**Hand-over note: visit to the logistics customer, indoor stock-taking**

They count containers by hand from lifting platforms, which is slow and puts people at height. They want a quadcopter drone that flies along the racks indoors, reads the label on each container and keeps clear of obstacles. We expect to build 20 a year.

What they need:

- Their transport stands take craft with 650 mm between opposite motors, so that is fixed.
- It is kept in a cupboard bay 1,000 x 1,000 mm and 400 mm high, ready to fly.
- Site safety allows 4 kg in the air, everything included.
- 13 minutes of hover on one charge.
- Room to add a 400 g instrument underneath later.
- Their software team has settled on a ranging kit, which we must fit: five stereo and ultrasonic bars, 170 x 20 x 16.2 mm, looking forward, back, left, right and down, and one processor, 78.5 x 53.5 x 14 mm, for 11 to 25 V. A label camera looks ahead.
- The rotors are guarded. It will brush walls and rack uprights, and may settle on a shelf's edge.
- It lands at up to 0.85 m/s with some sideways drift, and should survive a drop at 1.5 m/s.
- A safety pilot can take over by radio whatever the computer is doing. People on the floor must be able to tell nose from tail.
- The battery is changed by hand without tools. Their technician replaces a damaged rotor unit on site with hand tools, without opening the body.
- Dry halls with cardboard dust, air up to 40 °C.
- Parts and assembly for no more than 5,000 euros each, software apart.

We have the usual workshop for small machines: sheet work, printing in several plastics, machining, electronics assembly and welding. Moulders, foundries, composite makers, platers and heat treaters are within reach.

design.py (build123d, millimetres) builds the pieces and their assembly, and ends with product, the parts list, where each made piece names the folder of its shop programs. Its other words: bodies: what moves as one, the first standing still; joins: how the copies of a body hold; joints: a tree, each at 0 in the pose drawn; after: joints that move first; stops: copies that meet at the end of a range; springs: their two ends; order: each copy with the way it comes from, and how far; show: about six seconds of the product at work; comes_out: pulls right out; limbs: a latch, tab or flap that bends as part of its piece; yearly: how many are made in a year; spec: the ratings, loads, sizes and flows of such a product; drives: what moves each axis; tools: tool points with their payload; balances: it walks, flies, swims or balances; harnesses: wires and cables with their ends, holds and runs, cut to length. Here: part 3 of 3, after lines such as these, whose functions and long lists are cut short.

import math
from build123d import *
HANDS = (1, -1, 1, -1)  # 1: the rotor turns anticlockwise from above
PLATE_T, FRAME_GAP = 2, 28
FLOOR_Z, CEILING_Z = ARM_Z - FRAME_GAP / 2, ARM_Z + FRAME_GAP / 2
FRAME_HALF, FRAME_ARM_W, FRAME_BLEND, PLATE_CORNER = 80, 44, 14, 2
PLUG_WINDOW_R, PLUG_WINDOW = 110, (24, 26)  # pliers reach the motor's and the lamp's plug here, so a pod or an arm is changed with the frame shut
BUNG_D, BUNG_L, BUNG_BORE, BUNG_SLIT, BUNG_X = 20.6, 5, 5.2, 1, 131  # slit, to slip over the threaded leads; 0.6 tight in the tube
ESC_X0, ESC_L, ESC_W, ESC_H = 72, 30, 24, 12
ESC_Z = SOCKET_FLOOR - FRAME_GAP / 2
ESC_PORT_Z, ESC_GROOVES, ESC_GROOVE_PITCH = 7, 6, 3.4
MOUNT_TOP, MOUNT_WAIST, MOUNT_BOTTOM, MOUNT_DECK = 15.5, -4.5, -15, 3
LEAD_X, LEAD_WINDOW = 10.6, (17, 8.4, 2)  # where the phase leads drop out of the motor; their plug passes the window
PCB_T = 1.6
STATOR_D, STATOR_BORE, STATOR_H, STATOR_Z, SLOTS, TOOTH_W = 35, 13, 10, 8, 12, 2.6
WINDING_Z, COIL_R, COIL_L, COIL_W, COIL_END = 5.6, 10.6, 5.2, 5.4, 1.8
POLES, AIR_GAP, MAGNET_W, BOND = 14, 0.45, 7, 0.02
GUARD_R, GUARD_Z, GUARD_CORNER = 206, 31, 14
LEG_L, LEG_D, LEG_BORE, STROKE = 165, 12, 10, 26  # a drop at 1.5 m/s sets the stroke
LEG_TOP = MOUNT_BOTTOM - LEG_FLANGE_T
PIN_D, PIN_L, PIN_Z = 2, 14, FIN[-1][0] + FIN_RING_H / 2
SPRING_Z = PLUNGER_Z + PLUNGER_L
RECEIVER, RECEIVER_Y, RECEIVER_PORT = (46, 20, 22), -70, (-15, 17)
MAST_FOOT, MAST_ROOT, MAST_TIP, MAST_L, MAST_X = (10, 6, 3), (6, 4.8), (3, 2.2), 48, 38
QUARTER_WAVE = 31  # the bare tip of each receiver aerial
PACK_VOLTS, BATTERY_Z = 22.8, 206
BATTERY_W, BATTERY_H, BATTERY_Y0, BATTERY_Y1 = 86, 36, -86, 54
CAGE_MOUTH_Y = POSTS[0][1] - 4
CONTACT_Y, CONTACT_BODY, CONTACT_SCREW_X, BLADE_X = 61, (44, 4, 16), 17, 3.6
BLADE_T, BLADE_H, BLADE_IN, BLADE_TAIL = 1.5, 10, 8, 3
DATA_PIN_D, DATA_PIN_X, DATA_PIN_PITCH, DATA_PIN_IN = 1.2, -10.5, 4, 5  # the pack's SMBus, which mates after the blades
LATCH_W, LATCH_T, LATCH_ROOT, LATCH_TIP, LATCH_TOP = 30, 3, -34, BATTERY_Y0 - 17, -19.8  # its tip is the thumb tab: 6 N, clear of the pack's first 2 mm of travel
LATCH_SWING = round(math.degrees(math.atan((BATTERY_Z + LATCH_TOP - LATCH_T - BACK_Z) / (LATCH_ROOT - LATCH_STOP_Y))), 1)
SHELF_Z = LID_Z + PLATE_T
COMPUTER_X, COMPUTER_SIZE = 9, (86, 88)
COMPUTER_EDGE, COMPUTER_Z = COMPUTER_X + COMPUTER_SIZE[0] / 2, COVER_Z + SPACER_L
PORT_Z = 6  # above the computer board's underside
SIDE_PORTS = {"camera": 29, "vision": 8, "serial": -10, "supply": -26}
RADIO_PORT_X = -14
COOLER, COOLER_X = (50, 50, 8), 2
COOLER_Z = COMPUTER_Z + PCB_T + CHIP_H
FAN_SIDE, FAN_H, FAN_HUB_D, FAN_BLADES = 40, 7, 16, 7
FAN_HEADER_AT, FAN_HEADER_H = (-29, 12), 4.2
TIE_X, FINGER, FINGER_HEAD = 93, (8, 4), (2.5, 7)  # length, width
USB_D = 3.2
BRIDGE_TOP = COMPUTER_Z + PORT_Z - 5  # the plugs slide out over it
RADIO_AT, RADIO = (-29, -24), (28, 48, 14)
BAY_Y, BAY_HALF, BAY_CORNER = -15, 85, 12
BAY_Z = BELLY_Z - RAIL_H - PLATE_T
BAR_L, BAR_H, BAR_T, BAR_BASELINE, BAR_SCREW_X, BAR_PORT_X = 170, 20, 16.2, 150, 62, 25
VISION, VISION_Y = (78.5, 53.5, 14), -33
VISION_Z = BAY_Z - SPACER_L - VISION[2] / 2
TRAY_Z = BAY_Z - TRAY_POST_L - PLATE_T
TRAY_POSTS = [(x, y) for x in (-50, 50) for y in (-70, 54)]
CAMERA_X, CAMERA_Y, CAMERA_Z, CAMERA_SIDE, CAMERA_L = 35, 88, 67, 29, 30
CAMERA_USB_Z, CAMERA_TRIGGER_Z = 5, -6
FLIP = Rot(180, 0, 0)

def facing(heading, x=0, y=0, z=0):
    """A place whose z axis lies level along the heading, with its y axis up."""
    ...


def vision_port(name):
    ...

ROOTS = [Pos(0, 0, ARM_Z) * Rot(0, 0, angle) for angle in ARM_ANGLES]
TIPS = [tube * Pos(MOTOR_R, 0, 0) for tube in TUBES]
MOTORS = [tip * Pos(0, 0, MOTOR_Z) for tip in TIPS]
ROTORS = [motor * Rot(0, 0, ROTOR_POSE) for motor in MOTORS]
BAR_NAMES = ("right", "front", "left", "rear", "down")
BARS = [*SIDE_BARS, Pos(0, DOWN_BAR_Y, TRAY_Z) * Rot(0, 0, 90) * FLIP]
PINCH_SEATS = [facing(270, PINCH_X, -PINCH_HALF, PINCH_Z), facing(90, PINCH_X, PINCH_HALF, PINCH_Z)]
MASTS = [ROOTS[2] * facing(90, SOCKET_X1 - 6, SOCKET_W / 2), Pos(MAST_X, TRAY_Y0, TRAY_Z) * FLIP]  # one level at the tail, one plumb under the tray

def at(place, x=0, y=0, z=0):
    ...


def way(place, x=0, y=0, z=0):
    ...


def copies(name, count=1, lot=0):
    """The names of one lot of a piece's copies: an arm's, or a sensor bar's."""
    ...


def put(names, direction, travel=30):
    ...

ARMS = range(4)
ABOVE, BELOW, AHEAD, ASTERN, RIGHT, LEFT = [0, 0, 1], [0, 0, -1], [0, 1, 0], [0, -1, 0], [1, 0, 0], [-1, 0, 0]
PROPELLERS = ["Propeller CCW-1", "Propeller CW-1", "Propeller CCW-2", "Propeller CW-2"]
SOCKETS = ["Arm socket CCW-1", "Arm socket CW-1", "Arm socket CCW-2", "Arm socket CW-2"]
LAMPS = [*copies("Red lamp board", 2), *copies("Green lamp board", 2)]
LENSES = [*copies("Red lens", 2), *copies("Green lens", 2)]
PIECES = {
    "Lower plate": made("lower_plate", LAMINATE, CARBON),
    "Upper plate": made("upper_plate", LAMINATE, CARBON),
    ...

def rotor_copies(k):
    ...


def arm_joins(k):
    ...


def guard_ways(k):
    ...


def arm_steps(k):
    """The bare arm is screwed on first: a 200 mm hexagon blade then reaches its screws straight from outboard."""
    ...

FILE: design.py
def motor_steps(k):
    """Each finished bell is balanced in two planes to G6.3, with dabs of epoxy putty inside its rim that are left undrawn"""
    n, up, down = k + 1, way(TIPS[k], z=1), way(TIPS[k], z=-1)
    outer, inner = copies("Bearing outer ring", 2, k), copies("Bearing inner ring", 2, k)
    return [
        {"group": f"bell {n}", "steps": [{"put": [f"Motor bell-{n}"]}, put(f"Motor shaft-{n}", down), put(f"Flux ring-{n}", down), put(copies("Magnet", POLES, k), down)]},
        {"group": f"motor {n}", "steps": [
            {"put": [f"Motor base-{n}"]}, put([outer[0], inner[0]], down), put([outer[1], inner[1]], up), put([f"Stator core-{n}", f"Stator winding-{n}"], up),
            put(f"Wave washer-{n}", up), put(f"@bell {n}", up, 45), put(f"Shim washer-{n}", down), {"put": [f"Shaft clip-{n}"], "path": [way(ROTORS[k], x=-3.9), way(TIPS[k], z=-20)]}]},
    ]


def leg_steps(k):
    n, up, down = k + 1, way(TIPS[k], z=1), way(TIPS[k], z=-1)
    return [
        {"group": f"foot {n}", "steps": [
            {"put": [f"Leg plunger-{n}"]}, put(f"Friction ring-{n}", up), put(f"Bump ring-{n}", down), put(f"Foot cup-{n}", down), put(f"Foot screw-{n}", down), put(f"Foot pad-{n}", down)]},
        {"group": f"leg {n}", "steps": [
            {"put": [f"Leg body-{n}"]}, put(f"Leg tube-{n}", down, 100), put(f"Leg spring-{n}", down, 135), put(f"@foot {n}", down, 60), put(f"Stop pin-{n}", way(TIPS[k], y=1))]},
    ]


def pod_steps(k):
    """The pod is built and wired on the bench. Its leads go through the empty tube with their plugs on, and the slit grommet follows from the root."""
    n, tip = k + 1, TIPS[k]
    up, down, sides = way(tip, z=1), way(tip, z=-1), [way(tip * seat, z=1) for seat in PINCH_SEATS]
    return [
        *motor_steps(k), *leg_steps(k),
        {"group": f"pod {n}", "steps": [
            {"put": [f"Motor mount-{n}"]}, put(copies("Leg insert", 2, k), down), put(f"Lock insert-{n}", up), *map(put, copies("Guard insert", 3, k), guard_ways(k)),
            put(copies("Motor damper", 4, k), up), put(copies("Motor sleeve", 4, k), up), put(f"@motor {n}", up), put(f"Motor plate-{n}", down, 40), put(copies("Motor screw", 4, k), down, 45),
            put([LAMPS[k], LENSES[k]], down), put(f"@leg {n}", down), put(copies("Leg screw", 2, k), down, 20)]},
        put(f"@pod {n}", way(tip, x=1), 45), put(f"Lock screw-{n}", up),
        *map(put, copies("Pinch washer", 2, k), sides), put(f"Pinch screw-{n}", sides[0]), put(f"Pinch nut-{n}", sides[1]),
        {"put": [f"Tube grommet-{n}"], "path": [way(tip, x=-16), [0, 0, 40]]},
    ]


def guard_and_propeller_steps(k):
    n, up = k + 1, way(TIPS[k], z=1)
    return [put(f"Guard-{n}", way(TIPS[k], x=1), 45), *map(put, copies("Guard screw", 3, k), guard_ways(k)),
            put(PROPELLERS[k], up), put(f"Propeller cap-{n}", up), put(copies("Propeller screw", 2, k), up)]


def bar_group(k):
    behind = way(BARS[k], z=-1)
    return {"group": f"bar {k + 1}", "steps": [{"put": [f"Sensor bar-{k + 1}", *copies("Sonar", 2, k)]}, put(copies("Bar bracket", 2, k), behind), put(copies("Bar screw", 2, k), behind)]}


ORDER = [
    {"put": ["Lower plate-1"]}, put("Grommet-1", ABOVE),
    put(SOCKETS, ABOVE), put(copies("Lower frame screw", 16), BELOW),
    put(copies("Bay rail", 2), BELOW), put(copies("Rail screw", 4), ABOVE, 40),
    put(copies("Speed controller", 4), ABOVE, 40),
    {"group": "power", "steps": [{"put": ["Power board-1"]}, put(copies("Flight isolator", 4), ABOVE)]},
    put(copies("Power spacer", 5), ABOVE), put("@power", ABOVE, 40), put(copies("Power screw", 5), ABOVE, 40), put(copies("Stack nut", 5), BELOW),
    put("Flight board-1", ABOVE), put("Barometer foam-1", ABOVE), put("Receiver-1", ABOVE, 40),
    *[step for k in ARMS for step in arm_steps(k)],
    *[step for k in ARMS for step in pod_steps(k)],
    *map(bar_group, ARMS),
    {"group": "bay", "steps": [
        {"put": ["Bay plate-1"]}, *[put(f"@bar {k + 1}", BELOW) for k in ARMS], put(copies("Bracket screw", 8), ABOVE), put(copies("Bracket nut", 8), BELOW),
        put(copies("Vision spacer", 4), BELOW), put("Vision processor-1", BELOW), put(copies("Vision screw", 4), ABOVE), put(copies("Tray post", 4), BELOW), put(copies("Post screw", 4), ABOVE)]},
    put("@bay", BELOW, 70), put(copies("Bay screw", 4), BELOW),
    {"group": "tray", "steps": [
        {"put": ["Sensor tray-1"]}, put(["Sensor bar-5", *copies("Sonar", 2, 4)], BELOW), put(copies("Bar screw", 2, 4), ABOVE),
        put(copies("Isolator", 4), ABOVE), put("Camera hanger-1", ABOVE), put("Label camera-1", BELOW), put(copies("Camera screw", 2), ABOVE)]},
    put("@tray", BELOW), put(copies("Tray screw", 4), BELOW),
    {"group": "back", "steps": [
        {"put": ["Battery cage-1"]}, put(copies("Cage insert", 4), BELOW), put(copies("Lid insert", 4), ABOVE), put(copies("Contact insert", 2), AHEAD),
        put(["Contact block-1", *copies("Contact blade", 2), *copies("Contact pin", 2)], AHEAD), put(copies("Contact screw", 2), AHEAD),
        put("Upper plate-1", BELOW), put(copies("Cage screw", 4), BELOW)]},
    put("@back", ABOVE), put(copies("Upper frame screw", 16), ABOVE, 20),
    *map(put, copies("Aerial mast", 2), [way(place, z=1) for place in MASTS]),
    {"group": "lid", "steps": [
        {"put": ["Cage lid-1"]}, put(copies("Regulator spacer", 4), ABOVE), put("Regulator board-1", ABOVE), put(copies("Regulator screw", 4), BELOW), put(copies("Regulator nut", 4), ABOVE),
        put("Radio-1", ABOVE)]},
    put("@lid", ABOVE), put(copies("Deck post", 4), ABOVE),
    {"group": "deck", "steps": [
        {"put": ["Computer deck-1"]}, put(copies("Computer spacer", 4), ABOVE), put(["Computer-1", "Heat sink-1", "Fan-1"], ABOVE), put(copies("Computer screw", 4), ABOVE),
        put("Cable bridge-1", BELOW), put(copies("Computer nut", 4), BELOW)]},
    put("@deck", ABOVE), put("Computer cover-1", ABOVE, 40), put(copies("Cover screw", 4), ABOVE, 45), put("Aerial-1", LEFT),
    put("Battery-1", ASTERN, 150),
    *[step for k in ARMS for step in guard_and_propeller_steps(k)],
]

# ---- Wiring
# VBAT   22.8 V from the pack, whose button cuts everything. Hovering at 3.6 kg takes 450 W and the electronics 37 W: 21.4 A, and 23 A at the end.
#        Battery lead to power board J1; J2 to J5 feed the four 20 A speed controllers, and each of these its motor's three phases.
# AUX1   VBAT fused at 2 A, J10, to the regulator.        +12V   regulator, 1.5 A: computer and its fan; by USB, camera and radio.
# AUX2   VBAT fused at 2 A, less 1.6 V in two diodes to stay under 25 V, J11, 0.6 A: vision processor, which supplies the five sensor bars by their cables.
# +5V    power board, 0.45 A: flight board on J12, and from there the receiver.    LAMP_5V   +5V fused at 0.5 A: lamps on J6 to J9.
# The flight board gives the throttle pulses and the camera's trigger, and hears the receiver, the computer and the vision processor.
# The pack tells it charge, current, cell voltages and temperature by SMBus: it lands at 15%, or when a cell sags or heats, before the protection trips.
# The motors have no brakes or encoders. The safety pilot stops the craft through the receiver, whose two aerials stand square to each other.
def port(copy, kind, place):
    return {"on": copy, "by": kind, "at": at(place), "out": way(place, z=1), "row": way(place, x=1)}


def header(board, number):
    return {"board": board, "ref": f"J{number}"}


def lead(name, after, first, second, run, holds=None, **conductors):
    return {"name": name, "after": after, "ends": {"a": first, "b": second}, "holds": holds or {}, "runs": [run], **conductors}


def twisted(*via):
    return {"via": ["a", *via, "b"], "cover": "twisted"}


def pin_to_pin(size, amps, *nets_and_colours):
    return [[net, f"a.{n}", f"b.{n}", f"{size} silicone {colour}", amps] for n, (net, colour) in enumerate(nets_and_colours, 1)]


def ready_made(kind, d, amps):
    return [{"kind": kind, "d": d, "from": "a", "to": "b", "amps": amps}]


POWER, FLIGHT, REGULATOR = "Power board-1", "Flight board-1", "Regulator board-1"
SOLDER_TAGS = facing(90, 0, CONTACT_Y + CONTACT_BODY[1] + BLADE_TAIL, BATTERY_Z)


def arm_harnesses(k):
    n, root, tip = k + 1, ROOTS[k], TIPS[k]
    esc, port_z, along = f"Speed controller-{n}", ESC_Z + ESC_PORT_Z, way(ROOTS[k], x=1)
    joint = at(root, PLUG_WINDOW_R - 6, 0, 7)  # the lamp's plug pair lies under the window, over the motor's plug
    return [
        lead(f"Drive supply {n}", "Receiver-1", header(POWER, 2 + k), port(esc, "lead", root * facing(180, ESC_X0, -5, port_z)), ["a", 25, "b"],
             wires=pin_to_pin("AWG18", 5.5, ("GND", "black"), ("VBAT", "red"))),
        lead(f"Throttle {n}", "Receiver-1", header(FLIGHT, n), port(esc, "lead", root * facing(180, ESC_X0, 2, port_z + 2)), twisted(55),
             wires=pin_to_pin("AWG28", 0.01, (f"PWM{n}", "white"), ("GND", "black"))),
        lead(f"Lamp feed {n}", "Receiver-1", header(POWER, 6 + k), {"by": "PicoBlade 2", "at": joint, "out": way(root, x=-1), "row": way(root, y=1), "mates": f"Arm {n}.feed"},
             twisted(66, at(root, ESC_X0, 8, 4)), wires=pin_to_pin("AWG28", 0.06, ("LAMP_5V", "red"), ("LAMP_RETURN", "black"))),
        {"name": f"Arm {n}", "after": f"@pod {n}",  # the MR30 is soldered on once the stator's leads are through the motor's base; it passes mount and tube whole
         "ends": {"esc": {**port(esc, "MR30", root * facing(0, ESC_X0 + ESC_L, 0, port_z)), "fitted_in_place": True},
                  "feed": {"by": "PicoBlade 2", "at": joint, "out": along, "row": way(root, y=1), "mates": f"Lamp feed {n}.b"},
                  "lamp": {**header(LAMPS[k], 1), "after": LAMPS[k]},
                  "motor": port(f"Stator winding-{n}", "lead", MOTORS[k] * Pos(LEAD_X, 0, WINDING_Z) * Rot(0, 0, 90) * FLIP)},
         "holds": {"inner": {"by": f"Tube grommet-{n}", "at": at(root, BUNG_X), "along": along, "after": f"Tube grommet-{n}"}, "outer": {"at": at(tip, -30), "along": along}},
         "runs": [["esc", 22, "inner"], ["feed", 26, "inner"], ["inner", 167, "outer"],
                  {"via": ["outer", 56, at(tip, 0, 0, 3), at(tip, LEAD_X - 1, 0, MOUNT_TOP), "motor"], "cover": "shrink"}, ["outer", 44, at(tip, -8, 0, -5), "lamp"]],
         "wires": [*[[f"M{n}_{phase}", f"esc.{pin}", f"motor.{pin}", "AWG18 silicone black", 8] for pin, phase in enumerate("UVW", 1)],
                   ["LAMP_5V>+5V", "feed.1", "lamp.1", "AWG28 silicone red", 0.06], ["LAMP_RETURN", "feed.2", "lamp.2", "AWG28 silicone black", 0.06]]},
    ]


def on_vision(name, kind):
    return port("Vision processor-1", kind, Pos(0, VISION_Y, VISION_Z) * vision_port(name))


def on_computer(name, kind):
    return port("Computer-1", kind, facing(0, COMPUTER_EDGE, SIDE_PORTS[name], COMPUTER_Z + PORT_Z))


def on_bridge(name, d=USB_D):
    return {"tie": "Cable bridge-1", "at": [TIE_X, SIDE_PORTS[name], BRIDGE_TOP + d / 2 + 0.2], "along": LEFT}


def on_camera(kind, place):
    return port("Label camera-1", kind, Pos(CAMERA_X, CAMERA_Y, CAMERA_Z) * place)

def receiver_aerial(k, heading, *via):
    """The screened part is taped to the mast up to where the bare tip begins."""
    mast, place, side = f"Aerial mast-{k + 1}", MASTS[k] * Pos(0, 0.9), round(math.cos(math.radians(heading)))
    return lead(f"Receiver aerial {k + 1}", mast, port("Receiver-1", "lead", facing(heading, side * RECEIVER[0] / 2, RECEIVER_Y - 7, FLOOR_Z + RECEIVER_PORT[1])),
                {"by": "open", "at": at(place, z=MAST_L), "out": way(place, z=-1)}, ["a", *via, "mast", QUARTER_WAVE, "b"],
                {"mast": {"by": "tape", "on": mast, "at": at(place, z=MAST_L - QUARTER_WAVE), "along": way(place, z=1)}}, cables=ready_made("coax", 1.4, 0.01))


def bar_cable(k, *via):
    plug = {**port(f"Sensor bar-{k + 1}", "JST GH 10", BARS[k] * Pos(BAR_PORT_X, 0) * FLIP), "after": f"Sensor bar-{k + 1}"}  # plugged in on the bench
    return lead(f"Sensor bar {BAR_NAMES[k]}", "@bay" if k < 4 else "@tray", on_vision(BAR_NAMES[k], "JST GH 10"), plug,
                ["a", *via, "b"], cables=ready_made("sensor data cable", 2.5, 0.3))


HARNESSES = [
    *[harness for k in ARMS for harness in arm_harnesses(k)],
    lead("Flight supply", "Receiver-1", header(POWER, 12), header(FLIGHT, 8), ["a", 41, [1, -54, 165], "b"],
         wires=pin_to_pin("AWG28", 0.2, ("+5V", "red"), ("GND", "black"), ("VSENSE", "yellow"), ("LAMP", "blue"))),
    # The flight board's receiver port has five ways, so a three-way serial lead can't be swapped onto its 5 V.
    lead("Receiver", "Receiver-1", header(FLIGHT, 9), port("Receiver-1", "JST GH 3", facing(90, RECEIVER_PORT[0], RECEIVER_Y + RECEIVER[1] / 2, FLOOR_Z + RECEIVER_PORT[1])), twisted(31),
         wires=[*pin_to_pin("AWG28", 0.1, ("+5V", "red"), ("SBUS", "white")), ["GND", "a.5", "b.3", "AWG28 silicone black", 0.1]]),
    receiver_aerial(0, 180, 110, [-44, -88, 176], [-54, -90, 191], [-70, -95, 192], [-74, -103, 177]),
    receiver_aerial(1, 0, 120, [36, -87, 160], [MAST_X, -86, 130], [MAST_X, -79, 95]),
    lead("Trigger", "Tray screw-1", {**header(FLIGHT, 6), "keyed": "a label"}, on_camera("JST GH 2", facing(0, CAMERA_SIDE / 2, 0, CAMERA_TRIGGER_Z)),
         twisted(130, [52, 10, 165], [58, 12, 148], [54, 12, 126], [54, 30, 103], "post", 125, [66, 92, 84], [82, 104, 68], [76, 94, 54]),
         {"post": {"tie": "Tray post-4", "at": [TRAY_POSTS[3][0] + 4.4, TRAY_POSTS[3][1], TRAY_Z + 13], "along": [0, 0.8, -0.6]}},
         wires=pin_to_pin("AWG28", 0.01, ("TRIGGER", "green"), ("GND", "green"))),
    *[bar_cable(k, length) for k, length in enumerate((75, 74, 43, 36))],
    bar_cable(4, 62, [-3, 27, 106], [-12, 12, VISION_Z]),
    lead("Vision supply", "Bay screw-1", header(POWER, 11), on_vision("supply", "JST PH 2"), twisted(72, [-60, 2, 150], [-60, -4, 128], [-52, -15, VISION_Z]),
         wires=pin_to_pin("AWG24", 0.6, ("AUX2", "red"), ("GND", "black"))),
    lead("Vision serial", "Bay screw-1", header(FLIGHT, 7), on_vision("serial", "JST GH 3"), twisted(112, [-56, 3, 169], [-65, -1, 150], [-66, -14, 128], [-54, -28, VISION_Z]),
         wires=pin_to_pin("AWG28", 0.01, ("FC_TX2", "white"), ("FC_RX2", "yellow"), ("GND", "black"))),
    {"name": "Battery lead", "after": "Upper frame screw-1",
     "ends": {"board": header(POWER, 1), "pack": {**port("Contact block-1", "solder", SOLDER_TAGS), "pitch": 2 * BLADE_X}},
     "runs": [["pack", 76, [0, 92, 196], [0, 95, 175], "board"]],  # each solder tag has a shrink sleeve, left undrawn
     "wires": [["GND", "pack.1", "board.1", "AWG12 silicone black", 23], ["VBAT", "pack.2", "board.2", "AWG12 silicone red", 23]]},
    lead("Battery data", "Upper frame screw-1", {**header(FLIGHT, 10), "keyed": "a label"},
         {**port("Contact block-1", "solder", SOLDER_TAGS * Pos(DATA_PIN_X, 0) * Rot(0, 0, 90)), "pitch": DATA_PIN_PITCH},
         ["a", 85, [13, 55, 173], [15, 67, 183], [15, 79, 197], "b"], wires=pin_to_pin("AWG28", 0.01, ("PACK_SCL", "yellow"), ("PACK_SDA", "white"))),
    lead("Regulator supply", "Deck post-1", header(POWER, 10), header(REGULATOR, 1), twisted(25, "edge", 140, [94, 2, 166], [86, 2, 215], [56, 0, 238]),
         {"edge": {"tie": "Lower plate-1", "at": [68, 0, FLOOR_Z + 1.6], "along": RIGHT}}, wires=pin_to_pin("AWG24", 1, ("AUX1", "red"), ("GND", "black"))),
    lead("Computer supply", "Cover screw-1", header(REGULATOR, 2), on_computer("supply", "barrel"), twisted(108, [70, -16, 241], [107, -24, 258], "bridge", 17.5),
         {"bridge": on_bridge("supply")}, wires=pin_to_pin("AWG22", 1.5, ("+12V", "grey"), ("GND", "black"))),
    lead("Computer serial", "Cover screw-1", {**header(FLIGHT, 5), "after": "Receiver-1"}, on_computer("serial", "JST GH 3"),
         twisted(43, "edge", 134, [92, 0, 184], [104, -4, 230], [108, -9, 264], "bridge", 39),
         {"edge": {"tie": "Upper plate-1", "at": [68, 0, CEILING_Z - 1.2], "along": RIGHT}, "bridge": on_bridge("serial", 2)},
         wires=pin_to_pin("AWG28", 0.01, ("FC_TX1", "white"), ("FC_RX1", "grey"), ("GND", "black"))),
    lead("Vision USB", "Cover screw-1", {**on_vision("usb", "micro USB"), "after": "Vision screw-1"}, on_computer("vision", "USB-A"),
         ["a", 95, [14, 34, 122], [34, 30, 134], "edge", 205, [112, 16, 144], [124, 14, 195], [110, 10, 258], "bridge", 17.4, "b"],
         {"edge": {"tie": "Bay plate-1", "at": [62, 19.5, BAY_Z + PLATE_T + 1.8], "along": RIGHT}, "bridge": on_bridge("vision")}, cables=ready_made("grey USB cable", USB_D, 0.1)),
    lead("Camera USB", "Cover screw-1", on_camera("micro USB", facing(270, 0, -CAMERA_L / 2, CAMERA_USB_Z)), on_computer("camera", "USB-A"),
         ["a", 135, [33, 30, 82], [26, 34, 108], [34, 40, 135], "edge", 70, [92, 14, 146], "rim", 142, [98, 24, 212], [132, 28, 248], "bridge", 17.4, "b"],
         {"edge": {"tie": "Bay plate-1", "at": [71, 23.5, BAY_Z + PLATE_T + 1.8], "along": RIGHT},
          "rim": {"tie": "Upper plate-1", "at": [FRAME_HALF + 1.8, 20, CEILING_Z + PLATE_T / 2], "along": [0, 0.6, 0.8]}, "bridge": on_bridge("camera")}, cables=ready_made("USB cable", USB_D, 0.4)),
    lead("Fan", "Computer nut-1", port("Fan-1", "lead", facing(180, COOLER_X - FAN_SIDE / 2, FAN_HEADER_AT[1], COOLER_Z + COOLER[2] + 2)),
         port("Computer-1", "JST GH 2", Pos(*FAN_HEADER_AT, COMPUTER_Z + PCB_T + FAN_HEADER_H)), ["a", 15, "b"], wires=pin_to_pin("AWG28", 0.08, ("+12V", "red"), ("GND", "black"))),
    lead("Radio USB", "Cover screw-1", port("Radio-1", "micro USB", facing(90, RADIO_AT[0], RADIO_AT[1] + RADIO[1] / 2, SHELF_Z + RADIO[2] / 2)),
         {**port("Computer-1", "USB-A", facing(90, RADIO_PORT_X, COMPUTER_SIZE[1] / 2, COMPUTER_Z + PORT_Z)), "exit": BELOW},  # an angled plug keeps the cable too short to reach a rotor
         ["a", 65, "b"], cables=ready_made("USB cable", USB_D, 0.5)),
]


def spin(turns):
    return {f"rotor {k + 1}": 360 * turns * HANDS[k] for k in ARMS}


def legs(stroke):
    return {f"leg {k + 1}": stroke for k in ARMS}


product = {
    "name": "Warehouse inventory quadcopter",
    "yearly": 20,
    "pieces": PIECES,
    "bodies": {
        "frame": ["Lower plate-1"],
        **{f"rotor {k + 1}": rotor_copies(k) for k in ARMS},
        **{f"foot {k + 1}": [f"{name}-{k + 1}" for name in ("Leg plunger", "Friction ring", "Bump ring", "Foot cup", "Foot screw", "Foot pad")] for k in ARMS},
        "battery": ["Battery-1"],
    },
    "joins": [
        *[join for k in ARMS for join in arm_joins(k)],
        *[[copy, "Battery cage-1", "press"] for copy in copies("Cage insert", 4) + copies("Lid insert", 4) + copies("Contact insert", 2)],  # knurled and melted in
        *[[copy, f"Sensor bar-{k + 1}", "glue"] for k in range(len(BARS)) for copy in copies("Sonar", 2, k)],  # potted by the bar's maker
        ["Heat sink-1", "Computer-1", "glue"],  # thermal adhesive
        ["Receiver-1", "Lower plate-1", "glue"],  # foam tape
        ["Radio-1", "Cage lid-1", "glue"],  # foam tape
        ["Aerial mast-1", SOCKETS[2], "glue"],
        ["Aerial mast-2", "Sensor tray-1", "glue"],
        ["Barometer foam-1", "Flight board-1", "glue"],  # by its rim
    ],
    "joints": [
        *[{"name": f"rotor {k + 1}", "type": "hinge", "on": "frame", "moves": f"rotor {k + 1}", "at": at(MOTORS[k], z=STATOR_Z + STATOR_H / 2), "axis": way(TIPS[k], z=1)} for k in ARMS],
        *[{"name": f"leg {k + 1}", "type": "slide", "on": "frame", "moves": f"foot {k + 1}", "at": at(TIPS[k], z=PIN_Z), "axis": way(TIPS[k], z=1), "range": [0, STROKE]} for k in ARMS],
        {"name": "battery", "type": "slide", "on": "frame", "moves": "battery", "at": [0, 0, BATTERY_Z], "axis": ASTERN, "range": [0, BATTERY_Y1 - CAGE_MOUTH_Y], "comes_out": True, "after": {"latch": LATCH_SWING}},  # until it leaves the cage
    ],
    "limbs": [{"name": "latch", "of": "Battery cage-1", "box": [[-LATCH_W / 2 - 1, LATCH_TIP - 1, LATCH_TOP - LATCH_T - 1], [LATCH_W / 2 + 1, LATCH_ROOT, LATCH_TOP + 4]],
               "at": [0, LATCH_ROOT, BATTERY_Z + LATCH_TOP - LATCH_T / 2], "axis": [1, 0, 0], "range": [0, LATCH_SWING]}],
    "stops": [
        *[{"joint": f"leg {k + 1}", "at": 0, "between": [f"Leg plunger-{k + 1}", f"Stop pin-{k + 1}"]} for k in ARMS],
        *[{"joint": f"leg {k + 1}", "at": STROKE, "between": [f"Bump ring-{k + 1}", f"Leg tube-{k + 1}"]} for k in ARMS],
        {"joint": "battery", "at": 0, "between": ["Battery-1", "Battery cage-1"]},
    ],
    "springs": [{"copy": f"Leg spring-{k + 1}", "from": ["frame", at(TIPS[k], z=LEG_TOP)], "to": [f"foot {k + 1}", at(TIPS[k], z=SPRING_Z)]} for k in ARMS],
    # Direct drive at 0.027 N m/A: 8 A without end, 13 A at full thrust, 7,800 rpm unloaded
    "drives": [{"joint": f"rotor {k + 1}", "by": [f"Stator core-{k + 1}", f"Magnet-{POLES * k + 1}"], "rated": 0.22, "peak": 0.35, "speed": 46800, "brake": False} for k in ARMS],
    "tools": [{"on": "Bay plate-1", "at": [0, BAY_Y, BAY_Z], "payload_kg": 0.4}],  # the bay's rating; with guards and all sensors on, the take-off mass leaves 0.26 of it
    "balances": True,
    "harnesses": HARNESSES,
    "order": ORDER,
    "show": [
        {"light": True, "seconds": 0.5},
        {"move": spin(1), "seconds": 1},
        {"move": spin(9), "seconds": 3, "steady": True},
        {"move": {**spin(10), **legs(12)}, "seconds": 0.5, "steady": True},
        {"move": {**spin(11), **legs(0)}, "seconds": 1},
    ],
    "spec": {
        "grams": 3300,  # estimated flying mass; the airframe may take off at 3,600 g
        "size": [875, 875, None],
        "volts": PACK_VOLTS,
        "run_hours": 0.22,
        "loads": [
            {"on": "Motor base-1", "newtons": 24.5, "way": way(TIPS[0], z=1), "at": at(MOTORS[0])},  # an arm's proof load; full thrust is 20.6 N
            {"on": "Foot pad-1", "newtons": 55, "way": ABOVE},  # a landing at 0.85 m/s, which takes 11 of the stroke
            {"on": "Foot cup-1", "newtons": 27, "way": way(TIPS[0], y=1)},  # that landing with a sideways drift
            {"on": "Foot pad-2", "newtons": 98, "way": ABOVE},  # a drop at 1.5 m/s: spring and friction at the end of the stroke
            {"on": "Guard-1", "newtons": 17, "way": ABOVE, "at": at(TIPS[0], GUARD_R, 0, GUARD_Z)},  # half the craft's weight, settling on a shelf's edge
            {"on": "Battery-1", "newtons": 20, "way": BELOW},  # three times its weight
            {"on": "Battery-1", "newtons": 20, "way": ASTERN},  # the same against the latch
        ],
    },
}
